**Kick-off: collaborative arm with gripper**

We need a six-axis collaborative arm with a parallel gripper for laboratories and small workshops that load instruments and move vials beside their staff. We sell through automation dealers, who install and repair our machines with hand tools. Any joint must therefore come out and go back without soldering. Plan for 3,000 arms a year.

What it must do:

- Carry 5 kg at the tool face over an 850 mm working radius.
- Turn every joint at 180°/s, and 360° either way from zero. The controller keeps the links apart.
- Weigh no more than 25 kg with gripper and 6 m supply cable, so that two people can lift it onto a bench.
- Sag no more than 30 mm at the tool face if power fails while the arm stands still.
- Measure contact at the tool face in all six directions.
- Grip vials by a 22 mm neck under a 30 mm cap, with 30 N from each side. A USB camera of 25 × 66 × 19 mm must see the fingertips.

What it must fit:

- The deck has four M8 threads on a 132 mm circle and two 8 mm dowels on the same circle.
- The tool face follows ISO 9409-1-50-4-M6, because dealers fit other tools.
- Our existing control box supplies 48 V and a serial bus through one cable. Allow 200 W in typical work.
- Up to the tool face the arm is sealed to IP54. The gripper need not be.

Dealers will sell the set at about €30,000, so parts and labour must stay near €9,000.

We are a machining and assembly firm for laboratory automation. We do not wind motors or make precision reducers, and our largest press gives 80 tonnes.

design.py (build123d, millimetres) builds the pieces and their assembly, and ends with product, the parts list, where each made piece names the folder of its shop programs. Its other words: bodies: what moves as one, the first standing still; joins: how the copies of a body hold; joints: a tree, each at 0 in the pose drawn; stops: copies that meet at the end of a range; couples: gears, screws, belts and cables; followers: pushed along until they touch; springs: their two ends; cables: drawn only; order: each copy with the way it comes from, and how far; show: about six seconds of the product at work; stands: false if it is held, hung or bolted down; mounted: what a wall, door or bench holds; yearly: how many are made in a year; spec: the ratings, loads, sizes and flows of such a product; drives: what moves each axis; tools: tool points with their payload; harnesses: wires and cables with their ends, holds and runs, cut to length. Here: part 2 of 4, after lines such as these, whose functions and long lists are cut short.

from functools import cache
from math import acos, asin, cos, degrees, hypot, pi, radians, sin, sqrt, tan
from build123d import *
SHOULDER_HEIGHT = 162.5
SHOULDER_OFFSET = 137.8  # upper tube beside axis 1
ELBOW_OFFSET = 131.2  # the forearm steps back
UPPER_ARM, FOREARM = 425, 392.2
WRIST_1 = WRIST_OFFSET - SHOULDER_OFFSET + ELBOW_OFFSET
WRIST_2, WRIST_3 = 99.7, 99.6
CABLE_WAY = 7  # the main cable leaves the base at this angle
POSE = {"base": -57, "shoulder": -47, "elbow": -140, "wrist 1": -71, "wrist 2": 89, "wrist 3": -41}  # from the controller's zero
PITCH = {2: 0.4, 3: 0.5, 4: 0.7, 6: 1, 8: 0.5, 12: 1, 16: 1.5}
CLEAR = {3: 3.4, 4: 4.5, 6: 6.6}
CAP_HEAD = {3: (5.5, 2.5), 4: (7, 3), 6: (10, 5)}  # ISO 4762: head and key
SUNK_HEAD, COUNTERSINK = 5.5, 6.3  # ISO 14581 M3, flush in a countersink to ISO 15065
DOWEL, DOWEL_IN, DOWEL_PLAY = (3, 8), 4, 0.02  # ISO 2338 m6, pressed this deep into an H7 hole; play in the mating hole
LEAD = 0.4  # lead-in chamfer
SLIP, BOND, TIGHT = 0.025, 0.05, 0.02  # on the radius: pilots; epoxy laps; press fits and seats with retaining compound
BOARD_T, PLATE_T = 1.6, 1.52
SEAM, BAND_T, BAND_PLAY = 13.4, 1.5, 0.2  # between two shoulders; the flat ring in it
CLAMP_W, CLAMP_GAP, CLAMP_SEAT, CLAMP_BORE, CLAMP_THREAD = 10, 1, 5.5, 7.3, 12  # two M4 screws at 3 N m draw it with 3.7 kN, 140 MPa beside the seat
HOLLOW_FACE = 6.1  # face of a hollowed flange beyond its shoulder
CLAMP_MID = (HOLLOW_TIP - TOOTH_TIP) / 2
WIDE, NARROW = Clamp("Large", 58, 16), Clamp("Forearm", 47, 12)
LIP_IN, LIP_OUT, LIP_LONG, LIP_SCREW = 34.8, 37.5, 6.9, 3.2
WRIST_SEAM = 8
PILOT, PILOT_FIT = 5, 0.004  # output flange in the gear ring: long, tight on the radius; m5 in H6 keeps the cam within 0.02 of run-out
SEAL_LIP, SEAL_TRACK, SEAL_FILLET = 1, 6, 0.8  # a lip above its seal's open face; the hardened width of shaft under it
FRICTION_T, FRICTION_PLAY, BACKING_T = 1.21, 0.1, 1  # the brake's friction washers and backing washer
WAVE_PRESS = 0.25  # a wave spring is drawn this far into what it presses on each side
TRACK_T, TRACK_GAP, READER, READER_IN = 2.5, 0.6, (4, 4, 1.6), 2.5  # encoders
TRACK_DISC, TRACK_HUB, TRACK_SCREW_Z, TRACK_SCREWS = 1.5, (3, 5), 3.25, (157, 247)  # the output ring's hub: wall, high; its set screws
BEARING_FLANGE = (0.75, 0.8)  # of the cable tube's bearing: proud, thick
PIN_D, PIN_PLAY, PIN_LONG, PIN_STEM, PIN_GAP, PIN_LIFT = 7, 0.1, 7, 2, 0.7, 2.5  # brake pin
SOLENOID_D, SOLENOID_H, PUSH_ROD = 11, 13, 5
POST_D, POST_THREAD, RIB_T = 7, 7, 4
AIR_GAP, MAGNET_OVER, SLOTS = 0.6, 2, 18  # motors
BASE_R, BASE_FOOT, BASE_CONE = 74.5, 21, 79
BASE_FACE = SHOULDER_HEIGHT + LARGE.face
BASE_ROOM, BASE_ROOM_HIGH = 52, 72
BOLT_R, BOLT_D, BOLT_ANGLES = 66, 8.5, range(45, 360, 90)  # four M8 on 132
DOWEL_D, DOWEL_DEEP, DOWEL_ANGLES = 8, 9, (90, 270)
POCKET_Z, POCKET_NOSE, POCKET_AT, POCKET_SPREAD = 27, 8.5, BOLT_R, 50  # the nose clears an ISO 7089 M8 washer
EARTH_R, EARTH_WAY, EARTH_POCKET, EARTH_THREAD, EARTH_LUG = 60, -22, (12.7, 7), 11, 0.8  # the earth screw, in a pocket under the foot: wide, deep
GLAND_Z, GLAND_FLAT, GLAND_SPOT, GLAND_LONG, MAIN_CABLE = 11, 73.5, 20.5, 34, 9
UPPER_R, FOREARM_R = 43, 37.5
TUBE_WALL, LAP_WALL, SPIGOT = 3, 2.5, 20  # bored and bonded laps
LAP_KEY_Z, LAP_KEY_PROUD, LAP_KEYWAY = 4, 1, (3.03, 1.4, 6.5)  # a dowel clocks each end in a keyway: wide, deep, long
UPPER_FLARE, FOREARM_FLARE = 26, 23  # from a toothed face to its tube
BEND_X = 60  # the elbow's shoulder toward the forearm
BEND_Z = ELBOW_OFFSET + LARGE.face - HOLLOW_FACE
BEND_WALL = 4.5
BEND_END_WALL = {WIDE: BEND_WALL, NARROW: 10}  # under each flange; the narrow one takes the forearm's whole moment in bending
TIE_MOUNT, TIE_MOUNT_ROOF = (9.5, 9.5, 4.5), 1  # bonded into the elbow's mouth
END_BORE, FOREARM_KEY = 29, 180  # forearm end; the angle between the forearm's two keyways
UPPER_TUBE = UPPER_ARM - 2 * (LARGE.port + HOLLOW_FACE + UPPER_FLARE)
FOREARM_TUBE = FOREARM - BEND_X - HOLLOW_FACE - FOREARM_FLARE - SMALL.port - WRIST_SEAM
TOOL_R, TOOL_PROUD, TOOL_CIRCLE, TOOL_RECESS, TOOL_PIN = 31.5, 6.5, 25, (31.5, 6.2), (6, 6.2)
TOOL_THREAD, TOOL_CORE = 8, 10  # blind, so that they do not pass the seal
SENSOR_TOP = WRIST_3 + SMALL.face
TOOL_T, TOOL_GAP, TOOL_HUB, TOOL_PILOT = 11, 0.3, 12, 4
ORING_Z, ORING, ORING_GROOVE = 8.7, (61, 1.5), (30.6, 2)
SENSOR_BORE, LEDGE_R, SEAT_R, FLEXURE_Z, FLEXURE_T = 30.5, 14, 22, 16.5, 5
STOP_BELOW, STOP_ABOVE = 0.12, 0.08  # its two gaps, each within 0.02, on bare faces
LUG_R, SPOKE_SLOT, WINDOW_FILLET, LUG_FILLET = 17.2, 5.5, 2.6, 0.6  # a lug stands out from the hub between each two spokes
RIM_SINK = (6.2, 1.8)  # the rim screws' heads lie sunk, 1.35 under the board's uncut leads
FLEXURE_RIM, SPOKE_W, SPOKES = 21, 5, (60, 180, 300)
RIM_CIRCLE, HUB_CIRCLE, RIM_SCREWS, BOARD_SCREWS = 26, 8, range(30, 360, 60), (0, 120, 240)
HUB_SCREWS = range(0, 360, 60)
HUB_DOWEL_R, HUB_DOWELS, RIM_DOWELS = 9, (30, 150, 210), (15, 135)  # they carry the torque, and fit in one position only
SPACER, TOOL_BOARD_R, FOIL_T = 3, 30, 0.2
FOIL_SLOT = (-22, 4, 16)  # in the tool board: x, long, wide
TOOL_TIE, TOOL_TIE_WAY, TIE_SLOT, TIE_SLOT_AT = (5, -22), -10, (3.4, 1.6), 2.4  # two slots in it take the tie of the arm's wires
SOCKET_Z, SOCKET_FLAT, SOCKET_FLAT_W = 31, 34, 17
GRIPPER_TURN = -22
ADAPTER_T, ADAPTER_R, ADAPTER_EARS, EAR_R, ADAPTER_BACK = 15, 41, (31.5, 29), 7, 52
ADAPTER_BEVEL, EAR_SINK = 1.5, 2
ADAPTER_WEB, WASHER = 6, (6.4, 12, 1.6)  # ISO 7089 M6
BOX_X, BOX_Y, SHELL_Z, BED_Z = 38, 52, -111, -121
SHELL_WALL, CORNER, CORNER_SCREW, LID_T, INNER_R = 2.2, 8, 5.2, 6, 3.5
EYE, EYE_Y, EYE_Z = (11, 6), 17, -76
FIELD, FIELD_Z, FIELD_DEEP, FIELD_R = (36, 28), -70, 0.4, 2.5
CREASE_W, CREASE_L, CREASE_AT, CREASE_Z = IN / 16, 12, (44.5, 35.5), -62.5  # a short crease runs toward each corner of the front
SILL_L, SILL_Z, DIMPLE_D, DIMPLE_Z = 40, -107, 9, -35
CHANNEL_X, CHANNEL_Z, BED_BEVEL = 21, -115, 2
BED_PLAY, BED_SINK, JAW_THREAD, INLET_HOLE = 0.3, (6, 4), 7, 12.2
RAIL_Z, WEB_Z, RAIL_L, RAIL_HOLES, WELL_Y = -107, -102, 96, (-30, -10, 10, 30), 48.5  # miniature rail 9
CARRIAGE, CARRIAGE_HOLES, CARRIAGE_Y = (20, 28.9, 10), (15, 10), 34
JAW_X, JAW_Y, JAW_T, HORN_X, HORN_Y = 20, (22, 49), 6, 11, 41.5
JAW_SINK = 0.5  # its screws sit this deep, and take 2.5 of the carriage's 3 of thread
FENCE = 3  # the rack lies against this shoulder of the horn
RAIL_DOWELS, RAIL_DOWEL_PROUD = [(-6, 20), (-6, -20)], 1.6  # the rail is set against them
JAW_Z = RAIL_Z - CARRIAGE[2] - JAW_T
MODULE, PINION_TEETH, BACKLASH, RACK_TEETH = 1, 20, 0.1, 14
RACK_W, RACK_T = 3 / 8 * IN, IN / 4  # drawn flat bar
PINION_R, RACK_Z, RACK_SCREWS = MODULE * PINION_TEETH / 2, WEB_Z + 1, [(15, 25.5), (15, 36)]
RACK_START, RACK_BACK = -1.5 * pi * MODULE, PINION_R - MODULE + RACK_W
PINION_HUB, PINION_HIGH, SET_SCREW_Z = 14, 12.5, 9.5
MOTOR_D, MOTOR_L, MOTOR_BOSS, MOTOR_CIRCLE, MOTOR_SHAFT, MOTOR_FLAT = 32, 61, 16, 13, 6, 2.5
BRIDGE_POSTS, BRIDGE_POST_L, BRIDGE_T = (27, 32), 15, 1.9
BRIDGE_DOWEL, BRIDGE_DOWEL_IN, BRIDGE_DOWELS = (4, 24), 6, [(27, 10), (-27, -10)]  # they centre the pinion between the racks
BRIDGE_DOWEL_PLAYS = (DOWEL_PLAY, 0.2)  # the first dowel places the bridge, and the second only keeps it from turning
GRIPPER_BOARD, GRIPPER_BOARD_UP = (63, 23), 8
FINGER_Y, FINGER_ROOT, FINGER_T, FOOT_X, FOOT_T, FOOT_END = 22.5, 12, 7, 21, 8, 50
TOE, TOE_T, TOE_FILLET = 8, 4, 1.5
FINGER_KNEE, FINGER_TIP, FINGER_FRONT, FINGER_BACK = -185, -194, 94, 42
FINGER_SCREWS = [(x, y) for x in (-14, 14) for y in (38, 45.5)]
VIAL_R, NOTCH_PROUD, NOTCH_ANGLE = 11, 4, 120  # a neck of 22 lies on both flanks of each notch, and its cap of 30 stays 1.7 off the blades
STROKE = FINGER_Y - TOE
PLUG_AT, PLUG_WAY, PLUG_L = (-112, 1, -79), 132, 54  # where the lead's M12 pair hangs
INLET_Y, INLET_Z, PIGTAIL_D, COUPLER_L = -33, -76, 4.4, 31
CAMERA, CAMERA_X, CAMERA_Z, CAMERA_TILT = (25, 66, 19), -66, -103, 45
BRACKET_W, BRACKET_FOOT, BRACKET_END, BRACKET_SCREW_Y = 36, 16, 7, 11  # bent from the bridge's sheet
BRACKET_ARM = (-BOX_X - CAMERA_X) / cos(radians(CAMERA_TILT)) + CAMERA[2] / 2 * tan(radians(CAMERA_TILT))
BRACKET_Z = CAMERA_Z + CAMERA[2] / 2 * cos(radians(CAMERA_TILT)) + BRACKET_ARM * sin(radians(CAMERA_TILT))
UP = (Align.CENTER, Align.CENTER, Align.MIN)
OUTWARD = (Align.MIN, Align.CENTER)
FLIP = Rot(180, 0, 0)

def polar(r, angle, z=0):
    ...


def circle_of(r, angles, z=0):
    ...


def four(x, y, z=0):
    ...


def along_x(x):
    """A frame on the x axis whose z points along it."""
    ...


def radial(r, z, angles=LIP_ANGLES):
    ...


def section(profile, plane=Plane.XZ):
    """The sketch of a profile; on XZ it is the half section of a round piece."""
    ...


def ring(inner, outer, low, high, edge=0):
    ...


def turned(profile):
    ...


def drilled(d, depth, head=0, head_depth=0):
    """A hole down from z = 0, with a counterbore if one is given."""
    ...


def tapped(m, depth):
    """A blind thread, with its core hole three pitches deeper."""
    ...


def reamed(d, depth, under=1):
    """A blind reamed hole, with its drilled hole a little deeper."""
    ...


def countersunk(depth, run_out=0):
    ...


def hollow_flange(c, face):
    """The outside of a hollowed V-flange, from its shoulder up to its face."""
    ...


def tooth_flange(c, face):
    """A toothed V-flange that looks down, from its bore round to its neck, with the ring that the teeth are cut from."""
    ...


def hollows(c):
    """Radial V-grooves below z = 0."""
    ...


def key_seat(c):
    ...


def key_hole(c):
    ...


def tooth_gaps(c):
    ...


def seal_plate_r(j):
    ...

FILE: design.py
def make_flexspline(j):
    outer, skin, brim, low = j.tooth_r - 0.1, 0.5, seal_plate_r(j) - 1.5, j.seat - j.brim_t
    with BuildPart() as hat:
        revolve(section([(outer - skin, j.ring_z + PILOT + 1), (outer, j.ring_z + PILOT + 1), (outer, low, -1), (j.gear_r - TIGHT, low),
                         (j.gear_r - TIGHT, j.seat, 0.5), (brim, j.seat), (brim, low + skin), (outer - skin, low + skin, -1 - skin)]), Axis.Z)
        with Locations(*circle_of(j.gear_circle, j.gear_angles, j.seat)):
            Hole(CLEAR[j.m] / 2)
    return hat.part


def make_wave_generator(j):
    """An oval cam in its thin ball bearing."""
    major = j.tooth_r - 0.7
    with BuildPart() as cam:
        with BuildSketch():
            Ellipse(major, 0.98 * major)
            Circle(j.cam_bore / 2, mode=Mode.SUBTRACT)
        extrude(amount=j.cam_w)
        chamfer(cam.edges().filter_by(GeomType.CIRCLE), LEAD)
        for z in (0, j.cam_w - 1):
            revolve(section(ring(0.8 * major, 0.92 * major, z, z + 1)), Axis.Z, mode=Mode.SUBTRACT)
    return cam.part


def make_stator(j):
    with BuildPart() as stator:
        revolve(section(ring(j.gap_d / 2, j.stator_d / 2, 0, j.stack, 0.25)), Axis.Z)
        with PolarLocations(j.gap_d / 2, SLOTS):
            Box(2.4, 1.2, j.stack, align=UP, mode=Mode.SUBTRACT)
    return stator.part


def make_end_winding(j):
    inner, outer = j.gap_d / 2 + 1.5, j.stator_d / 2 - j.coil_rim
    with BuildPart() as coils:
        revolve(section([(inner, 0), (outer, 0), (outer, j.coil_t, 1), (inner, j.coil_t, 1)]), Axis.Z)
        with Locations((0, 0, j.coil_t / 4)):
            with PolarLocations((inner + outer) / 2, SLOTS):
                Box(outer - inner + 2, 0.8, j.coil_t, align=UP, mode=Mode.SUBTRACT)
    return coils.part


def make_rotor(j):
    outer, long = j.gap_d / 2 - AIR_GAP, j.stack + 2 * MAGNET_OVER
    with BuildPart() as rotor:
        revolve(section(ring(j.rotor_bore / 2, outer, 0, long, 0.3)), Axis.Z)
        with PolarLocations(outer, j.poles):
            Box(4, 0.5, long, align=UP, mode=Mode.SUBTRACT)
    return rotor.part


def make_bearing_ring(bearing, outer):
    bore, outside, wide = bearing
    shoulder, ball = (bore + 0.32 * (outside - bore)) / 2, 0.14 * (outside - bore)
    with BuildPart() as race:
        revolve(section(ring(shoulder + 0.1, outside / 2, 0, wide, 0.3) if outer else ring(bore / 2, shoulder, 0, wide, 0.3)), Axis.Z)
        with Locations((0, 0, wide / 2)):
            Torus((bore + outside) / 4, ball if outer else ball + BOND, mode=Mode.ADD if outer else Mode.SUBTRACT)
    return race.part


def make_flanged_ring(bearing):
    _, outside, wide = bearing
    with BuildPart() as race:
        add(make_bearing_ring(bearing, True))
        revolve(section(ring(outside / 2 - 0.5, outside / 2 + BEARING_FLANGE[0], wide - BEARING_FLANGE[1], wide)), Axis.Z)
    return race.part


def make_lip_seal(seal):
    shaft, outer, wide = seal[0] / 2, seal[1] / 2, seal[2]
    return turned([(outer - 0.9, 0), (outer, 0), (outer, wide, 0.3), (shaft + 0.5, wide), (shaft, SEAL_LIP), (shaft + 0.4, 0.4),
                   (shaft + 1.2, 0.4), (shaft + 1.3, wide - 1), (outer - 0.9, wide - 1)])


def make_wave_washer(washer):
    """One flat wire, coiled on edge with its waves nested."""
    bore, outside, strip, high, waves, turns, *_ = washer
    pitch = strip + 0.02
    middle = (high - turns * pitch) / 2
    rims = [Edge.make_spline([polar(d / 2, a, middle + (middle + WAVE_PRESS) * sin(radians(waves * a)) + pitch * (a / 360 - 0.5)) for a in range(0, 360 * turns, 10)])
            for d in (bore, outside)]
    with BuildPart() as part:
        extrude(Face.make_surface_from_curves(*rims), amount=strip, dir=(0, 0, 1))
    return part.part


def make_backing_washer(j):
    return turned(ring(j.front[0] / 2, j.brake_spring[1] / 2, 0, BACKING_T))


def make_circlip(j):
    groove, thick, back, lug = j.clip
    with BuildPart() as clip:
        with BuildSketch():
            with Locations((0.2 * back, 0)):
                Circle(groove / 2 + 0.8 * back)
            Rectangle(groove, 3 * lug, align=(Align.MAX, Align.CENTER))
            Circle(groove / 2 + lug, mode=Mode.INTERSECT)
            Circle(groove / 2, mode=Mode.SUBTRACT)
            Rectangle(groove, lug, align=(Align.MAX, Align.CENTER), mode=Mode.SUBTRACT)
            with Locations((-groove / 2 - lug / 3, -lug), (-groove / 2 - lug / 3, lug)):
                Circle(0.85, mode=Mode.SUBTRACT)
        extrude(amount=thick)
    return clip.part


def make_motor_track(j):
    return turned(ring(j.front[0] / 2, j.track_r, 0, TRACK_T, 0.3))


def track_screws(j):
    return radial(j.tube[2] / 2 + TRACK_HUB[0], TRACK_SCREW_Z, TRACK_SCREWS)


def make_output_track(j):
    bore, hub = j.tube[2] / 2, j.tube[2] / 2 + TRACK_HUB[0]
    with BuildPart() as track:
        revolve(section([(bore, 0, 0.3), (j.track_r, 0, 0.3), (j.track_r, TRACK_DISC, 0.3), (hub, TRACK_DISC), (hub, TRACK_HUB[1]), (bore, TRACK_HUB[1])]), Axis.Z)
        with Locations(*track_screws(j)):
            add(drilled(2, TRACK_HUB[0] + 1), mode=Mode.SUBTRACT)
    return track.part


def make_encoder_reader():
    with BuildPart() as reader:
        Box(*READER, align=UP)
    return reader.part


def make_solenoid():
    roof = SOLENOID_H - 1
    return turned([(1.1, 0), (SOLENOID_D / 2, 0), (SOLENOID_D / 2, SOLENOID_H, 0.5), (1.1, SOLENOID_H), (1.1, roof), (2.6, roof), (2.6, 3), (1.1, 3)])


def make_solenoid_plunger():
    low, top = -PUSH_ROD - PIN_LIFT, SOLENOID_H - 1 - PIN_LIFT
    return turned([(0, low), (1, low), (1, 3), (2.5, 3), (2.5, top), (0, top)])


# ================================================================ base, tubes and elbow
def base_profile():
    shoulder = BASE_FACE - HOLLOW_FACE
    return [(BASE_ROOM, 0, 0.5), (BASE_R, 0, 0.5), (BASE_R, BASE_FOOT, -6), (WIDE.r, BASE_CONE, -20), (WIDE.r, shoulder),
            *hollow_flange(WIDE, BASE_FACE), (WIDE.bore, BASE_FACE, LEAD), (WIDE.bore, BASE_ROOM_HIGH + 8), (BASE_ROOM, BASE_ROOM_HIGH, -3)]


def pocket_profile():
    """A bolt's pocket in plan: a wide V with a round nose."""
    apex, reach = POCKET_AT - POCKET_NOSE / sin(radians(POCKET_SPREAD)), 30
    spread = reach * tan(radians(POCKET_SPREAD))
    return [(apex + reach, spread), (apex, 0, -POCKET_NOSE), (apex + reach, -spread)]


def make_base():
    with BuildPart() as base:
        revolve(section(base_profile()), Axis.Z)
        for a in BOLT_ANGLES:
            extrude(section(pocket_profile(), Plane.XY.offset(POCKET_Z).rotated((0, 0, a))), BASE_FACE, mode=Mode.SUBTRACT)
        with Locations(*circle_of(BOLT_R, BOLT_ANGLES)):
            Hole(BOLT_D / 2)
        with Locations(*circle_of(BOLT_R, DOWEL_ANGLES)):
            Cylinder(DOWEL_D / 2, DOWEL_DEEP, align=UP, mode=Mode.SUBTRACT)
            Cylinder(DOWEL_D / 2 - 0.1, DOWEL_DEEP + 1, align=UP, mode=Mode.SUBTRACT)
        with Locations((0, 0, BASE_FACE)):
            add([hollows(WIDE), key_seat(WIDE)], mode=Mode.SUBTRACT)
        with Locations(*radial(BASE_R, GLAND_Z, [0])):
            add(drilled(16, BASE_R - BASE_ROOM + 2, GLAND_SPOT, BASE_R - GLAND_FLAT), mode=Mode.SUBTRACT)
        with BuildSketch():
            with Locations(polar(BASE_ROOM - 2, EARTH_WAY)):
                SlotCenterToCenter(2 * (EARTH_R - BASE_ROOM + 2), EARTH_POCKET[0], rotation=EARTH_WAY)
        extrude(amount=EARTH_POCKET[1], mode=Mode.SUBTRACT)
        with Locations(polar(EARTH_R, EARTH_WAY, EARTH_POCKET[1])):
            add(FLIP * tapped(4, EARTH_THREAD), mode=Mode.SUBTRACT)
    return base.part


def make_gland():
    with BuildPart() as gland:
        revolve(section([(MAIN_CABLE / 2, -8), (8, -8, 0.8), (8, 0), (7.5, 0), (7.5, 12), (6, GLAND_LONG, 0.6), (MAIN_CABLE / 2, GLAND_LONG)]), Axis.Z)
        with BuildSketch(Plane.XY, Plane.XY.offset(6)):
            RegularPolygon(18 / 2, 6, major_radius=False, rotation=30)
            Circle(20 / 2, mode=Mode.INTERSECT)
            Circle(MAIN_CABLE / 2, mode=Mode.SUBTRACT)
        extrude(amount=4.5)
    return gland.part


def flare(c):
    return (UPPER_R, UPPER_FLARE) if c is WIDE else (FOREARM_R, FOREARM_FLARE)


def lap_key(tube, shoulder):
    """Where a spigot's dowel stands."""
    return radial(tube - LAP_WALL, shoulder + LAP_KEY_Z, [0])[0]


def collar_profile(c):
    """The flared end of a tube, from its toothed face at z = 0."""
    tube, long = flare(c)
    land, shoulder, spigot = CLAMP_W / 2 - CLAMP_MID + 0.3, SEAM - HOLLOW_FACE, tube - LAP_WALL - BOND
    bore = spigot - 2.5
    taper = [(bore, long - 8), (c.bore, long - 16)]
    return [*tooth_flange(c, 0), (c.neck, land), (c.land, land), (c.land, shoulder), (c.r, shoulder), (c.r, shoulder + 2.5, -1.5),
            (tube, long - 4.5, -7), (tube, long), (spigot, long), (spigot, long + SPIGOT, 0.8), (bore, long + SPIGOT, 0.5), *taper]


def make_collar(c):
    with BuildPart() as collar:
        revolve(section(collar_profile(c)), Axis.Z)
        add(tooth_gaps(c), mode=Mode.SUBTRACT)
        add(key_hole(c), mode=Mode.SUBTRACT)
        with Locations(lap_key(*flare(c))):
            add(drilled(DOWEL[0], DOWEL[1]), mode=Mode.SUBTRACT)
    return collar.part


def tube_profile(r, long):
    bore, lap, deep = r - TUBE_WALL, r - LAP_WALL, SPIGOT + 1
    return [(lap, 0, 0.5), (r, 0), (r, long), (lap, long, 0.5), (lap, long - deep), (bore, long - deep - 1), (bore, deep + 1), (lap, deep)]


def keyway_profile(r):
    half, inner, floor = LAP_KEYWAY[0] / 2, r - TUBE_WALL - 3, r - LAP_WALL + LAP_KEYWAY[1]
    return [(inner, -half), (floor, -half, -0.8), (floor, half, -0.8), (inner, half)]


def make_tube(r, long, far_key=0):
    with BuildPart() as tube:
        revolve(section(tube_profile(r, long)), Axis.Z)
        for z, way in ((0, 0), (long - LAP_KEYWAY[2], far_key)):
            extrude(section(keyway_profile(r), Plane.XY.offset(z).rotated((0, 0, way))), LAP_KEYWAY[2], mode=Mode.SUBTRACT)
    return tube.part


def make_upper_tube():
    return make_tube(UPPER_R, UPPER_TUBE)


def make_forearm_tube():
    return make_tube(FOREARM_R, FOREARM_TUBE, FOREARM_KEY)


def forearm_end_profile():
    spigot, land, top = FOREARM_R - LAP_WALL - BOND, LIP_LONG + 0.2, WRIST_SEAM + SPIGOT
    return [(END_BORE, 0, 0.5), (LIP_IN - SLIP, 0, LEAD), (LIP_IN - SLIP, land), (LIP_OUT, land), (LIP_OUT, WRIST_SEAM), (spigot, WRIST_SEAM),
            (spigot, top, 0.8), (spigot - 2.5, top, 0.5), (spigot - 2.5, WRIST_SEAM + 4), (END_BORE, WRIST_SEAM)]


def make_forearm_end():
    with BuildPart() as end:
        revolve(section(forearm_end_profile()), Axis.Z)
        with Locations(*radial(LIP_IN, LIP_SCREW)):
            add(drilled(3, LIP_IN - END_BORE + 1), mode=Mode.SUBTRACT)
        with Locations(lap_key(FOREARM_R, WRIST_SEAM)):
            add(drilled(DOWEL[0], DOWEL[1]), mode=Mode.SUBTRACT)
    return end.part


@cache
def bend_body(wall=0):
    """A quarter bend that tapers from the elbow joint to the forearm: round sections between two quarter ellipses."""
    sections = []
    for k in range(9):
        c, s = cos(k * pi / 16), sin(k * pi / 16)
        heel = Vector(BEND_X - (BEND_X + WIDE.r) * c, 0, BEND_Z - (BEND_Z + NARROW.r) * s)
        throat = Vector(BEND_X - (BEND_X - WIDE.r) * c, 0, BEND_Z - (BEND_Z - NARROW.r) * s)
        across = (throat - heel).normalized()
        sections.append(Face(Wire.make_circle((throat - heel).length / 2 - wall, Plane((heel + throat) / 2, across, across.cross(Vector(0, 1, 0))))))
    with BuildPart() as body:
        loft(sections)
    return body.part


@cache
def bend_room():
    with BuildPart() as room:
        add(bend_body(BEND_WALL))
        split(bisect_by=Plane.XY.offset(BEND_Z - BEND_END_WALL[WIDE]), keep=Keep.BOTTOM)
        split(bisect_by=Plane.YZ.offset(BEND_X - BEND_END_WALL[NARROW]), keep=Keep.BOTTOM)
    return room.part


BEND_ENDS = [(WIDE, Pos(0, 0, BEND_Z + HOLLOW_FACE)), (NARROW, along_x(BEND_X + HOLLOW_FACE))]


def make_elbow_bend():
    with BuildPart() as bend:
        add(bend_body())
        add(bend_room(), mode=Mode.SUBTRACT)
        for c, face in BEND_ENDS:
            with Locations(face):
                add(turned([(0, -HOLLOW_FACE), *hollow_flange(c, 0), (0, 0)]))
                add(drilled(2 * c.bore, HOLLOW_FACE + BEND_END_WALL[c] + 1), mode=Mode.SUBTRACT)
                add([hollows(c), key_seat(c)], mode=Mode.SUBTRACT)
    return bend.part


def make_tie_mount():
    """With the bed of epoxy that fits it to the bore"""
    with BuildPart() as mount:
        Box(*TIE_MOUNT, align=UP)
        with Locations(Pos(0, 0, NARROW.bore) * along_x(0)):
            Cylinder(NARROW.bore, TIE_MOUNT[0], mode=Mode.INTERSECT)
        with Locations((0, 0, TIE_MOUNT[2] - TIE_MOUNT_ROOF - TIE_SLOT[1])):
            Box(TIE_SLOT[0], TIE_MOUNT[1], TIE_SLOT[1], align=UP, mode=Mode.SUBTRACT)
    return mount.part


# ================================================================ tool end with its force sensor
def sensor_body_profile():
    mouth, ledge, top = TOOL_R + TOOL_GAP, TOOL_T + STOP_BELOW, SENSOR_TOP + LIP_LONG
    return [(mouth, TOOL_PROUD, 0.6), (LIP_OUT, TOOL_PROUD, 1), (LIP_OUT, top), (LIP_IN, top, LEAD), (LIP_IN, SENSOR_TOP),
            (SENSOR_BORE, SENSOR_TOP, LEAD), (SENSOR_BORE, FLEXURE_Z), (SEAT_R, FLEXURE_Z), (SEAT_R - 0.5, FLEXURE_Z - STOP_ABOVE),
            (LEDGE_R, FLEXURE_Z - STOP_ABOVE, 0.3), (LEDGE_R, ledge, 0.3), (mouth, ledge)]


def make_sensor_body():
    with BuildPart() as body:
        revolve(section(sensor_body_profile()), Axis.Z)
        with Locations(*radial(SOCKET_FLAT, SOCKET_Z, [0])):
            Box(SOCKET_FLAT_W, 2 * LIP_OUT, 10, align=UP, mode=Mode.SUBTRACT)
            add(drilled(8, 5), mode=Mode.SUBTRACT)
        with Locations(*radial(LIP_OUT, SENSOR_TOP + LIP_SCREW)):
            add(countersunk(3.2), mode=Mode.SUBTRACT)
        with Locations(*circle_of(RIM_CIRCLE, RIM_SCREWS, FLEXURE_Z)):
            add(drilled(3, 6), mode=Mode.SUBTRACT)
        with Locations(*circle_of(RIM_CIRCLE, RIM_DOWELS, FLEXURE_Z)):
            add(drilled(DOWEL[0], 6), mode=Mode.SUBTRACT)
    return body.part


def tool_flange_profile():
    recess, groove, half, pilot = TOOL_RECESS[0] / 2, ORING_GROOVE[0], ORING_GROOVE[1] / 2, TOOL_PILOT - SLIP
    return [(recess, 0, 0.5), (TOOL_R, 0, 0.5), (TOOL_R, ORING_Z - half), (groove, ORING_Z - half), (groove, ORING_Z + half), (TOOL_R, ORING_Z + half),
            (TOOL_R, TOOL_T, 0.3), (TOOL_HUB, TOOL_T, -1), (TOOL_HUB, FLEXURE_Z), (pilot, FLEXURE_Z), (pilot, FLEXURE_Z + 3, LEAD),
            (0, FLEXURE_Z + 3), (0, TOOL_RECESS[1]), (recess, TOOL_RECESS[1])]


def make_tool_flange():
    with BuildPart() as flange:
        revolve(section(tool_flange_profile()), Axis.Z)
        with Locations(*circle_of(TOOL_CIRCLE, BOLT_ANGLES)):
            add(FLIP * drilled(6 - PITCH[6], TOOL_CORE, 6, TOOL_THREAD), mode=Mode.SUBTRACT)
        with Locations((TOOL_CIRCLE, 0, 0)):
            Cylinder(TOOL_PIN[0] / 2, TOOL_PIN[1], align=UP, mode=Mode.SUBTRACT)
            Cylinder(TOOL_PIN[0] / 2 - 0.1, TOOL_PIN[1] + 1, align=UP, mode=Mode.SUBTRACT)
        with Locations(*circle_of(HUB_CIRCLE, HUB_SCREWS, FLEXURE_Z)):
            add(tapped(3, 6), mode=Mode.SUBTRACT)
        with Locations(*circle_of(HUB_DOWEL_R, HUB_DOWELS, FLEXURE_Z)):
            add(reamed(DOWEL[0], DOWEL_IN), mode=Mode.SUBTRACT)
    return flange.part


def flexure_windows():
    with BuildSketch() as lugs:
        Circle(LUG_R)
        for a in SPOKES:
            Rectangle(SENSOR_BORE, SPOKE_W + 2 * SPOKE_SLOT, rotation=a, align=OUTWARD, mode=Mode.SUBTRACT)
    with BuildSketch() as windows:
        Circle(FLEXURE_RIM)
        Circle(TOOL_HUB, mode=Mode.SUBTRACT)
        add(lugs.sketch, mode=Mode.SUBTRACT)
        for a in SPOKES:
            Rectangle(SENSOR_BORE, SPOKE_W, rotation=a, align=OUTWARD, mode=Mode.SUBTRACT)
        corners = windows.vertices().filter_by(lambda v: abs(v.Y) > 1).group_by(lambda v: round(hypot(v.X, v.Y), 2))
        for vertices, radius in zip(corners, (WINDOW_FILLET, LUG_FILLET, WINDOW_FILLET)):
            fillet([windows.vertices().sort_by_distance(v)[0] for v in vertices], radius)
    return windows.sketch


def flexure_profile():
    return ring(TOOL_PILOT, SENSOR_BORE - BOND, 0, FLEXURE_T, LEAD)


def make_flexure():
    """Three spokes between rim and hub carry the tool, and the gauges on them read its load; in a crash the lugs land on the body's ledge"""
    with BuildPart() as flexure:
        revolve(section(flexure_profile()), Axis.Z)
        extrude(flexure_windows(), FLEXURE_T, mode=Mode.SUBTRACT)
        with Locations(*circle_of(RIM_CIRCLE, RIM_SCREWS, FLEXURE_T)):
            CounterBoreHole(CLEAR[3] / 2, RIM_SINK[0] / 2, RIM_SINK[1])
        with Locations(*circle_of(HUB_CIRCLE, HUB_SCREWS)):
            Hole(CLEAR[3] / 2)
        with Locations(*circle_of(RIM_CIRCLE, RIM_DOWELS), *circle_of(HUB_DOWEL_R, HUB_DOWELS)):
            Hole((DOWEL[0] + DOWEL_PLAY) / 2)
        with Locations(*circle_of(RIM_CIRCLE, BOARD_SCREWS)):
            Hole(3 / 2)
    return flexure.part


def make_gauge_foil():
    with BuildPart() as foil:
        with BuildSketch():
            Circle(FLEXURE_RIM + 1.7)
            Circle(FLEXURE_RIM + 0.2, mode=Mode.SUBTRACT)
            with PolarLocations(TOOL_HUB, len(SPOKES), SPOKES[0]):
                Rectangle(FLEXURE_RIM - TOOL_HUB + 1, SPOKE_W - 0.4, align=OUTWARD)
        extrude(amount=FOIL_T)
    return foil.part


def tool_board_sketch():
    with BuildSketch() as board:
        Circle(TOOL_BOARD_R)
        with Locations((FOIL_SLOT[0], 0)):
            RectangleRounded(*FOIL_SLOT[1:], 1, mode=Mode.SUBTRACT)
        with Locations(*[Pos(TOOL_TIE) * Rot(0, 0, TOOL_TIE_WAY) * Pos(0, y) for y in (-TIE_SLOT_AT, TIE_SLOT_AT)]):
            SlotOverall(*TIE_SLOT, mode=Mode.SUBTRACT)
    return board.sketch


def make_tool_board():
    with BuildPart() as board:
        extrude(tool_board_sketch(), BOARD_T)
        with Locations(*circle_of(RIM_CIRCLE, BOARD_SCREWS)):
            Hole(3.2 / 2)
    return board.part


def make_o_ring(bore, cord):
    with BuildPart() as seal:
        Torus((bore + cord) / 2, cord / 2)
    return seal.part


def make_tool_socket():
    """M8, eight pins, to IEC 61076-2-104."""
    with BuildPart() as socket:
        revolve(section([(0, -5), (4, -5, LEAD), (4, 8, LEAD), (2.9, 8), (2.9, 3), (0, 3)]), Axis.Z)
        with BuildSketch():
            RegularPolygon(5, 6, major_radius=False)
        extrude(amount=2)
    return socket.part


def make_socket_cap():
    return turned([(4, 0), (5, 0), (5, 9, -2.5), (0, 9), (0, 7), (4, 7)])


# ================================================================ gripper
def make_adapter():
    with BuildPart() as adapter:
        with BuildSketch(Plane.XY.offset(-ADAPTER_T)) as plan:
            with Locations((ADAPTER_EARS[0] + EAR_R, 0)):
                RectangleRounded(ADAPTER_EARS[0] + EAR_R + ADAPTER_BACK, 2 * (ADAPTER_EARS[1] + EAR_R), EAR_R, align=(Align.MAX, Align.CENTER))
            Circle(ADAPTER_R)
            fillet(plan.vertices().filter_by(lambda v: abs(hypot(v.X, v.Y) - ADAPTER_R) < 0.01 and abs(v.Y) > 1), 5)
        extrude(amount=ADAPTER_T)
        chamfer(adapter.edges().group_by(Axis.Z)[-1], ADAPTER_BEVEL)
        pilot = TOOL_RECESS[0] / 2 - 0.15
        revolve(section([(0, 0), (pilot, 0), (pilot, 4, 0.8), (0, 4)]), Axis.Z)
        with Locations(*[Pos(p) * FLIP for p in circle_of(TOOL_CIRCLE, [a - GRIPPER_TURN for a in BOLT_ANGLES], -ADAPTER_T)]):
            add(drilled(CLEAR[6], ADAPTER_T, WASHER[1] + 1, ADAPTER_T - ADAPTER_WEB), mode=Mode.SUBTRACT)
        with Locations(*four(*ADAPTER_EARS)):
            add(drilled(CLEAR[4], ADAPTER_T, 8, EAR_SINK), mode=Mode.SUBTRACT)
        with Locations(polar(TOOL_CIRCLE, -GRIPPER_TURN)):
            add(drilled(TOOL_PIN[0] + 0.3, 7), mode=Mode.SUBTRACT)
    return adapter.part


CORNER_SCREWS = (BOX_X - CORNER_SCREW - 1, BOX_Y - CORNER_SCREW - 1)


def shell_room(play=0):
    """The inside of the shell's profile, with a block for the screws in each corner."""
    x, y, cx, cy = BOX_X - SHELL_WALL - play, BOX_Y - SHELL_WALL - play, BOX_X - CORNER - 1 - play, BOX_Y - CORNER - 1 - play
    quarter = [(x, cy, -1), (cx, cy, -INNER_R - play), (cx, y, -1)]
    return [(sx * px, sy * py, r) for sx, sy in ((1, 1), (-1, 1), (-1, -1), (1, -1)) for px, py, r in quarter[::sx * sy]]


def rounded_box(x, y, r):
    return [(px, py, -r) for px, py, _ in four(x, y)]

def creases():
    """On the shell's front: y, z, length and angle."""
    return [(0, SILL_Z, SILL_L, 0), *[(y, CREASE_Z + z, CREASE_L, 45 if y * z > 0 else -45) for y, z, _ in four(*CREASE_AT)]]


def make_gripper_shell():
    with BuildPart() as shell:
        extrude(section(rounded_box(BOX_X, BOX_Y, 1), Plane.XY.offset(SHELL_Z)), -ADAPTER_T - SHELL_Z)
        extrude(section(shell_room(), Plane.XY.offset(SHELL_Z)), -SHELL_Z, mode=Mode.SUBTRACT)
        extrude(section(rounded_box(BOX_X - SHELL_WALL, BOX_Y - SHELL_WALL, INNER_R), Plane.XY.offset(-ADAPTER_T - LID_T)), LID_T, mode=Mode.SUBTRACT)
        with Locations(*four(*CORNER_SCREWS, -ADAPTER_T - LID_T), *[Pos(p) * FLIP for p in four(*CORNER_SCREWS, SHELL_Z)]):
            add(tapped(3, 8), mode=Mode.SUBTRACT)
        with BuildSketch(Plane.YZ.offset(BOX_X)):
            with Locations((0, FIELD_Z)):
                RectangleRounded(*FIELD, FIELD_R)
            with Locations((0, DIMPLE_Z)):
                Circle(DIMPLE_D / 2)
            for y, z, long, way in creases():
                with Locations((y, z)):
                    SlotCenterToCenter(long, CREASE_W, rotation=way)
        extrude(amount=-FIELD_DEEP, mode=Mode.SUBTRACT)
        with BuildSketch(Plane.YZ.offset(BOX_X)):
            with Locations((-EYE_Y, EYE_Z), (EYE_Y, EYE_Z)):
                SlotOverall(*EYE, rotation=90)
        extrude(amount=-SHELL_WALL, mode=Mode.SUBTRACT)
        with BuildSketch(Plane.YZ.offset(-BOX_X)):
            with Locations(*[(y, BRACKET_Z + BRACKET_FOOT - BRACKET_END) for y in (-BRACKET_SCREW_Y, BRACKET_SCREW_Y)]):
                Circle(3 / 2)
            with Locations((INLET_Y, INLET_Z)):
                Circle(INLET_HOLE / 2)
        extrude(amount=SHELL_WALL, mode=Mode.SUBTRACT)
    return shell.part


def lid_profile():
    return rounded_box(BOX_X - SHELL_WALL - 0.25, BOX_Y - SHELL_WALL - 0.25, INNER_R)


def make_gripper_lid():
    with BuildPart() as lid:
        extrude(section(lid_profile(), Plane.XY), -LID_T)
        with Locations(*four(*ADAPTER_EARS)):
            Hole(4 / 2)
        with Locations(*four(*CORNER_SCREWS)):
            add(countersunk(LID_T), mode=Mode.SUBTRACT)
    return lid.part


def horn_slot():
    low, high = JAW_Y[0] - STROKE - 3, HORN_Y + 3
    return [(x, y, -2.5) for x, y in ((HORN_X - 0.6, low), (JAW_X + 0.6, low), (JAW_X + 0.6, high), (HORN_X - 0.6, high))]


def make_gripper_bed():
    """Closes the shell below and carries the rail in its channel."""
    with BuildPart() as bed:
        extrude(section(rounded_box(BOX_X, BOX_Y, 1), Plane.XY.offset(BED_Z)), SHELL_Z - BED_Z)
        for side in (-1, 1):
            edge = [(side * (BOX_X - BED_BEVEL), BED_Z), (side * BOX_X, BED_Z), (side * BOX_X, BED_Z + BED_BEVEL)]
            extrude(section(edge), BOX_Y, both=True, mode=Mode.SUBTRACT)
        extrude(section(shell_room(BED_PLAY), Plane.XY.offset(SHELL_Z)), WEB_Z - SHELL_Z)
        with Locations((0, 0, BED_Z)):
            Box(2 * CHANNEL_X, 2 * BOX_Y, CHANNEL_Z - BED_Z, align=UP, mode=Mode.SUBTRACT)
        extrude(section(rounded_box(CHANNEL_X, WELL_Y, 5), Plane.XY.offset(BED_Z)), RAIL_Z - BED_Z, mode=Mode.SUBTRACT)
        for turn in (0, 180):
            extrude(section(horn_slot(), Plane.XY.offset(RAIL_Z).rotated((0, 0, turn))), WEB_Z - RAIL_Z, mode=Mode.SUBTRACT)
        with Locations(*[(0, y, RAIL_Z) for y in RAIL_HOLES]):
            Hole(3 / 2)
        with Locations(*[(x, y, RAIL_Z) for x, y in RAIL_DOWELS]):
            Hole(DOWEL[0] / 2)
        with Locations(*[(x, y, WEB_Z) for x, y in BRIDGE_DOWELS]):
            add(reamed(BRIDGE_DOWEL[0], BRIDGE_DOWEL_IN), mode=Mode.SUBTRACT)
        with Locations(*four(*BRIDGE_POSTS, WEB_Z)):
            add(tapped(3, POST_THREAD), mode=Mode.SUBTRACT)
        with Locations(*[Pos(p) * FLIP for p in four(*CORNER_SCREWS, BED_Z)]):
            add(drilled(CLEAR[3], SHELL_Z - BED_Z, *BED_SINK), mode=Mode.SUBTRACT)
    return bed.part


def carriage_screws(z=0):
    return [(x, CARRIAGE_Y + y, z) for x, y, _ in four(*(v / 2 for v in CARRIAGE_HOLES))]


def make_jaw():
    """Hangs under a carriage; its horn rises through the bed to the rack."""
    with BuildPart() as jaw:
        with Locations((JAW_X, JAW_Y[0], JAW_Z)):
            Box(2 * JAW_X, JAW_Y[1] - JAW_Y[0], JAW_T, align=(Align.MAX, Align.MIN, Align.MIN))
            Box(JAW_X - HORN_X, HORN_Y - JAW_Y[0], RACK_Z - JAW_Z, align=(Align.MAX, Align.MIN, Align.MIN))
            Box(JAW_X - RACK_BACK, HORN_Y - JAW_Y[0], RACK_Z + FENCE - JAW_Z, align=(Align.MAX, Align.MIN, Align.MIN))
        with Locations(*[Pos(p) * FLIP for p in carriage_screws(JAW_Z + JAW_SINK)]):
            add(countersunk(JAW_T, JAW_SINK), mode=Mode.SUBTRACT)
        with Locations(*[(x, y, JAW_Z) for x, y in FINGER_SCREWS]):
            add(FLIP * tapped(3, JAW_THREAD), mode=Mode.SUBTRACT)
        with Locations(*[(x, y, RACK_Z) for x, y in RACK_SCREWS]):
            add(tapped(3, JAW_THREAD), mode=Mode.SUBTRACT)
    return jaw.part


def make_rack():
    tip, root, lean = PINION_R - MODULE, PINION_R + 1.25 * MODULE, tan(radians(20))
    half = pi * MODULE / 4 + BACKLASH / 2
    with BuildPart() as rack:
        with BuildSketch():
            with Locations((tip, RACK_START)):
                Rectangle(RACK_W, RACK_TEETH * pi * MODULE, align=Align.MIN)
            with Locations(*[(0, RACK_START + (k + 0.5) * pi * MODULE) for k in range(RACK_TEETH)]):
                wide, narrow = half + MODULE * lean, half - 1.25 * MODULE * lean
                Polygon((tip, -wide), (root, -narrow), (root, narrow), (tip, wide), align=None, mode=Mode.SUBTRACT)
            with Locations(*RACK_SCREWS):
                Circle(CLEAR[3] / 2, mode=Mode.SUBTRACT)
        extrude(amount=RACK_T)
    return rack.part


def pinion_profile():
    bore, tip = MOTOR_SHAFT / 2 + 0.01, PINION_R + MODULE
    return [(bore, 0), (tip, 0, 0.8), (tip, RACK_T + 0.5), (PINION_HUB / 2, RACK_T + 0.5), (PINION_HUB / 2, PINION_HIGH, LEAD), (bore, PINION_HIGH, LEAD)]


def make_pinion():
    base, root = PINION_R * cos(radians(20)), PINION_R - 1.25 * MODULE

    def involute(r):
        return tan(acos(base / r)) - acos(base / r)

    def flank(side):
        radii = [base + (PINION_R + 1.1 * MODULE - base) * k / 5 for k in range(6)]
        half = pi / PINION_TEETH / 2 + BACKLASH / PINION_R / 2 - involute(PINION_R)
        return [polar(r, side * degrees(half + involute(max(r, base)))) for r in [root, *radii]]

    with BuildSketch() as gap:
        with BuildLine():
            left, right = flank(1), flank(-1)
            Polyline(left[1], left[0], right[0], right[1])
            Spline(*right[1:])
            Polyline(right[-1], (PINION_R + 2 * MODULE, 0), left[-1])
            Spline(*left[1:])
        make_face()
    with BuildPart() as pinion:
        revolve(section(pinion_profile()), Axis.Z)
        with BuildSketch():
            with PolarLocations(0, PINION_TEETH, 180 / PINION_TEETH):
                add(gap.sketch)
        extrude(amount=PINION_HIGH, mode=Mode.SUBTRACT)
        with Locations(*radial(PINION_HUB / 2, SET_SCREW_Z, [90])):
            add(drilled(3, PINION_HUB / 2), mode=Mode.SUBTRACT)
    return pinion.part


def bridge_sketch(stock=0):
    with BuildSketch() as bridge:
        RectangleRounded(*(2 * v + 10 for v in BRIDGE_POSTS), 5)
        Circle((MOTOR_BOSS + DOWEL_PLAY) / 2 - stock, mode=Mode.SUBTRACT)
        for spot, play in zip(BRIDGE_DOWELS, BRIDGE_DOWEL_PLAYS):
            with Locations(spot):
                Circle((BRIDGE_DOWEL[0] + play) / 2 - stock, mode=Mode.SUBTRACT)
        with Locations(*four(*BRIDGE_POSTS), *circle_of(MOTOR_CIRCLE, BOLT_ANGLES)):
            Circle(CLEAR[3] / 2, mode=Mode.SUBTRACT)
    return bridge.sketch


def make_motor_bridge():
    with BuildPart() as bridge:
        extrude(bridge_sketch(), BRIDGE_T)
    return bridge.part


def gripper_board_sketch():
    with BuildSketch() as board:
        RectangleRounded(*GRIPPER_BOARD, 4)
    return board.sketch


def make_gripper_board():
    with BuildPart() as board:
        extrude(gripper_board_sketch(), BOARD_T)
        with Locations((-BRIDGE_POSTS[0], 0), (BRIDGE_POSTS[0], 0)):
            Hole(3.2 / 2)
    return board.part


def make_right_finger():
    middle, sole = (FINGER_FRONT + FINGER_BACK) / 2 - 2, JAW_Z - FOOT_T
    tip = [(FINGER_BACK, FINGER_KNEE), (FINGER_BACK, FINGER_TIP, -2), (FINGER_FRONT - 5, FINGER_TIP, -2), (FINGER_FRONT, FINGER_KNEE, -2)]
    with BuildPart() as finger:
        extrude(section([(FOOT_X, JAW_Z), (-FOOT_X, JAW_Z), (-FOOT_X, sole), *tip], Plane.XZ.offset(-FINGER_Y)), FINGER_ROOT, dir=(0, 1, 0))
        taper = [(FINGER_Y + FINGER_T, FINGER_TIP), (FINGER_Y + FINGER_ROOT, FINGER_TIP), (FINGER_Y + FINGER_ROOT, sole)]
        extrude(section(taper, Plane.YZ), FINGER_FRONT, both=True, mode=Mode.SUBTRACT)
        extrude(section([(FINGER_Y, sole), (FOOT_END, sole, 1), (FOOT_END, JAW_Z), (FINGER_Y, JAW_Z)], Plane.YZ), FOOT_X, both=True)
        toe = [(FINGER_Y - TOE, FINGER_TIP), (FINGER_Y, FINGER_TIP), (FINGER_Y, FINGER_TIP + TOE_T + TOE_FILLET),
               (FINGER_Y - TOE_FILLET, FINGER_TIP + TOE_T), (FINGER_Y - TOE, FINGER_TIP + TOE_T)]
        extrude(section(toe, Plane.YZ.offset(FINGER_BACK + 2)), FINGER_FRONT - FINGER_BACK - 9)
        half = (TOE - NOTCH_PROUD) * tan(radians(NOTCH_ANGLE / 2))
        notch = [(middle - half, FINGER_Y - TOE), (middle + half, FINGER_Y - TOE), (middle, FINGER_Y - NOTCH_PROUD)]
        extrude(section(notch, Plane.XY.offset(FINGER_TIP)), TOE_T, mode=Mode.SUBTRACT)
        with Locations(Location((middle, FINGER_Y, FINGER_TIP + 1.5 - VIAL_R), (90, 0, 0))):
            Cylinder(VIAL_R, 4 * FINGER_T, mode=Mode.SUBTRACT)
        with Locations(*[(x, y, JAW_Z) for x, y in FINGER_SCREWS]):
            add(drilled(CLEAR[3] + 0.1, FOOT_T), mode=Mode.SUBTRACT)
    return finger.part


def make_left_finger():
    with BuildPart() as finger:
        add(make_right_finger())
        mirror(about=Plane.XZ, mode=Mode.REPLACE)
    return finger.part


def rail_profile(play=0):
    side = [(4.5 + play, 0), (4.5 + play, 3.2 + play), (3.7 + play, 4.2), (4.5 + play, 5.2 - play), (4.5 + play, 6.5 + play)]
    return side + [(-x, z) for x, z in side[::-1]]


def make_rail():
    with BuildPart() as rail:
        extrude(section(rail_profile()), RAIL_L / 2, both=True)
        with Locations(*[(0, y, 6.5) for y in RAIL_HOLES]):
            add(drilled(3.5, 6.5, 6, 3.5), mode=Mode.SUBTRACT)
    return rail.part


def make_carriage():
    with BuildPart() as carriage:
        with Locations((0, 0, 2)):
            Box(*CARRIAGE[:2], CARRIAGE[2] - 2, align=UP)
        extrude(section(rail_profile(0.04)), RAIL_L / 2, both=True, mode=Mode.SUBTRACT)
        with Locations(*four(*(v / 2 for v in CARRIAGE_HOLES), CARRIAGE[2])):
            add(drilled(3, 3), mode=Mode.SUBTRACT)
    return carriage.part


def make_gear_motor():
    r, shaft = MOTOR_D / 2, MOTOR_SHAFT / 2 + BOND
    with BuildPart() as motor:
        revolve(section([(shaft, -2), (MOTOR_BOSS / 2, -2), (MOTOR_BOSS / 2, 0), (r, 0, 0.5), (r, 26, 0.5), (r - 1, 26), (r - 1, 54), (r, 54),
                         (r, MOTOR_L, 1), (0, MOTOR_L), (0, 8), (shaft, 8)]), Axis.Z)
        with Locations(*circle_of(MOTOR_CIRCLE, BOLT_ANGLES)):
            Cylinder(3 / 2, 5, align=UP, mode=Mode.SUBTRACT)
    return motor.part


def make_gear_motor_shaft():
    with BuildPart() as shaft:
        revolve(section([(0, -15), (MOTOR_SHAFT / 2, -15, LEAD), (MOTOR_SHAFT / 2, 7.9), (0, 7.9)]), Axis.Z)
        with Locations((0, MOTOR_FLAT, -15)):
            Box(MOTOR_SHAFT, 1, 12, align=(Align.CENTER, Align.MIN, Align.MIN), mode=Mode.SUBTRACT)
    return shaft.part


def make_gripper_gland():
    with BuildPart() as gland:
        revolve(section([(PIGTAIL_D / 2, -8), (6, -8, 0.8), (6, 5.5), (8.3, 5.5), (8.3, 16.5, -4), (6, 22), (PIGTAIL_D / 2, 22)]), Axis.Z)
        add(make_gland_nut())
    return gland.part


def make_gland_nut():
    with BuildPart() as nut:
        with BuildSketch():
            RegularPolygon(15 / 2, 6, major_radius=False, rotation=30)
            Circle(12 / 2, mode=Mode.SUBTRACT)
        extrude(amount=3.5)
    return nut.part


def make_gripper_coupler():
    """M12, four pins, to IEC 61076-2-101."""
    return turned([(0, -COUPLER_L), (3.6, -COUPLER_L), (6, -22), (6, -9), (7.2, -9), (7.2, 0, 0.5), (6, 0), (6, 7, LEAD), (0, 7)])


def make_gripper_plug():
    return turned([(6, 0), (7.2, 0, 0.5), (7.2, 9), (7.5, 9), (7.5, 21), (6.3, 24), (6, 40), (3.8, 43), (3.6, PLUG_L), (0, PLUG_L), (0, 7), (6, 7)])


def make_camera():
    with BuildPart() as camera:
        Box(*CAMERA)
        fillet(camera.edges().filter_by(Axis.Z), 3)
        with Locations((0, 0, -CAMERA[2] / 2)):
            Cone(7, 4, 2, align=UP, mode=Mode.SUBTRACT)
        with Locations(*[(0, y, CAMERA[2] / 2) for y in (-BRACKET_SCREW_Y, BRACKET_SCREW_Y)]):
            add(drilled(3, 5), mode=Mode.SUBTRACT)
    return camera.part


def bracket_screws():
    """On the bracket's outer face: two into the shell, then two into the camera."""
    legs = Pos(0, 0, BRACKET_FOOT - BRACKET_END) * Rot(0, -90, 0), Rot(0, -CAMERA_TILT, 0) * Pos(-BRACKET_ARM, 0)
    return [leg * Pos(0, y, BRIDGE_T) for leg in legs for y in (-BRACKET_SCREW_Y, BRACKET_SCREW_Y)]


def make_camera_bracket():
    """Its origin is where the faces on the shell and on the camera meet."""
    arm, long = Rot(0, 0, CAMERA_TILT), BRACKET_ARM + BRACKET_END
    tip = [tuple((arm * Pos(-long, up)).position)[:2] for up in (BRIDGE_T, 0)]
    knee = (-BRIDGE_T, BRIDGE_T * tan(radians(45 - CAMERA_TILT / 2)), -BRIDGE_T)
    with BuildPart() as bracket:
        extrude(section([(0, 0, -2 * BRIDGE_T), (0, BRACKET_FOOT), (-BRIDGE_T, BRACKET_FOOT), knee, *tip]), BRACKET_W / 2, both=True)
        with Locations(*bracket_screws()):
            add(drilled(CLEAR[3], BRIDGE_T), mode=Mode.SUBTRACT)
    return bracket.part


# ================================================================ fasteners
def screw(profile, key, top, deep):
    with BuildPart() as part:
        revolve(section(profile), Axis.Z)
        with BuildSketch(Plane.XY.offset(top)):
            RegularPolygon(key / 2, 6, major_radius=False)
        extrude(amount=-deep, mode=Mode.SUBTRACT)
    return part.part


def shank(m, long):
    return [(0, -long), (m / 2, -long, 0.12 * m)]


def make_cap_screw(m, long):
    head, key = CAP_HEAD[m]
    return screw([*shank(m, long), (m / 2, 0), (head / 2, 0), (head / 2, m, 0.1 * m), (0, m)], key, m, 0.55 * m)


def make_button_screw(long):
    return screw([*shank(3, long), (1.5, 0), (2.85, 0), (2.85, 0.3), (1.9, 1.65, -1), (0, 1.65)], 2, 1.65, 1.1)


def make_sunk_screw(long):
    return screw([*shank(3, long), (1.5, 1.5 - COUNTERSINK / 2), (SUNK_HEAD / 2, (SUNK_HEAD - COUNTERSINK) / 2), (SUNK_HEAD / 2, 0), (0, 0)], 2, 0, 1)


def make_set_screw(m, long, key):
    return screw([*shank(m, long), (m / 2, 0), (0, 0)], key, 0, m / 2)


def make_standoff(long):
    with BuildPart() as standoff:
        with BuildSketch():
            RegularPolygon(5.5 / 2, 6, major_radius=False, rotation=30)
        extrude(amount=long)
        revolve(section([*shank(3, 6), (1.5, 0), (0, 0)]), Axis.Z)
        with Locations((0, 0, long)):
            add(drilled(3, 6), mode=Mode.SUBTRACT)
    return standoff.part


def make_spacer():
    return turned(ring(1.6, 3, 0, SPACER))


def make_washer():
    return turned(ring(WASHER[0] / 2, WASHER[1] / 2, 0, WASHER[2]))


def make_dowel(d, long):
    return turned([(0, 0), (d / 2, 0, d / 10), (d / 2, long, d / 10), (0, long)])


# ================================================================ where the links stand
BASE = Rot(0, 0, CABLE_WAY)
OUT_1 = BASE * Pos(0, 0, SHOULDER_HEIGHT)
AXIS_1 = OUT_1 * Rot(0, 0, 180 + POSE["base"])
OUT_2 = AXIS_1 * along_x(SHOULDER_OFFSET)
AXIS_2 = OUT_2 * Rot(0, 0, 90 + POSE["shoulder"])
AXIS_3 = AXIS_2 * Pos(UPPER_ARM, 0, 0) * Rot(0, 0, 180)
OUT_3 = AXIS_3 * Rot(0, 0, 180 + POSE["elbow"])
BEND = OUT_3 * Pos(0, 0, -ELBOW_OFFSET)
AXIS_4 = BEND * Pos(FOREARM, 0, 0) * Rot(0, 180, 0)
OUT_4 = AXIS_4 * Rot(0, 0, -90 - POSE["wrist 1"])
AXIS_5 = OUT_4 * along_x(WRIST_1).inverse()
OUT_5 = AXIS_5 * Rot(0, 0, -POSE["wrist 2"])
AXIS_6 = OUT_5 * along_x(WRIST_2).inverse()
OUT_6 = AXIS_6 * Rot(0, 0, 180 - POSE["wrist 3"])
TOOL = OUT_6 * Pos(0, 0, -WRIST_3)
GRIPPER = TOOL * Rot(0, 0, GRIPPER_TURN)
LINKS = ["foot", "turret", "upper arm", "forearm", "wrist link 1", "wrist link 2", "hand"]

# ================================================================ copies, joins and order of assembly
PLACES, BODIES = {}, {link: [] for link in LINKS}
JOINS, JOINTS, COUPLES, FOLLOWERS, DRIVES, STOPS, SPRINGS, ORDER = ([] for _ in range(8))
ABOVE, BELOW = (0, 0, 1), (0, 0, -1)


def point(frame, *local):
    return [round(v, 4) for v in (frame * Pos(*local)).position]


def heading(frame, local):
    return [round(v, 7) for v in ((frame * Pos(local)).position - frame.position).normalized()]


def place(piece, body, *spots):
    """Enters copies of a piece on a body, and gives their names."""
    known = PLACES.setdefault(piece, [])
    names = [f"{piece}-{len(known) + k + 1}" for k in range(len(spots))]
    known += spots
    BODIES.setdefault(body, []).extend(names)
    return names


def join(names, other, how):
    JOINS.extend([name, other[0], how] for name in names)
    return names


def step(names, frame=None, way=ABOVE, travel=40):
    return {"put": names, "from": heading(frame, way), "travel": travel} if frame else {"put": names}


def group(name, steps, frame, way=ABOVE, travel=40):
    return [{"group": name, "steps": steps}, step(["@" + name], frame, way, travel)]


def one_by_one(piece, body, spots, travel=20):
    """Screws that each go in along their own axis."""
    return [step(place(piece, body, spot), spot, ABOVE, travel) for spot in spots]
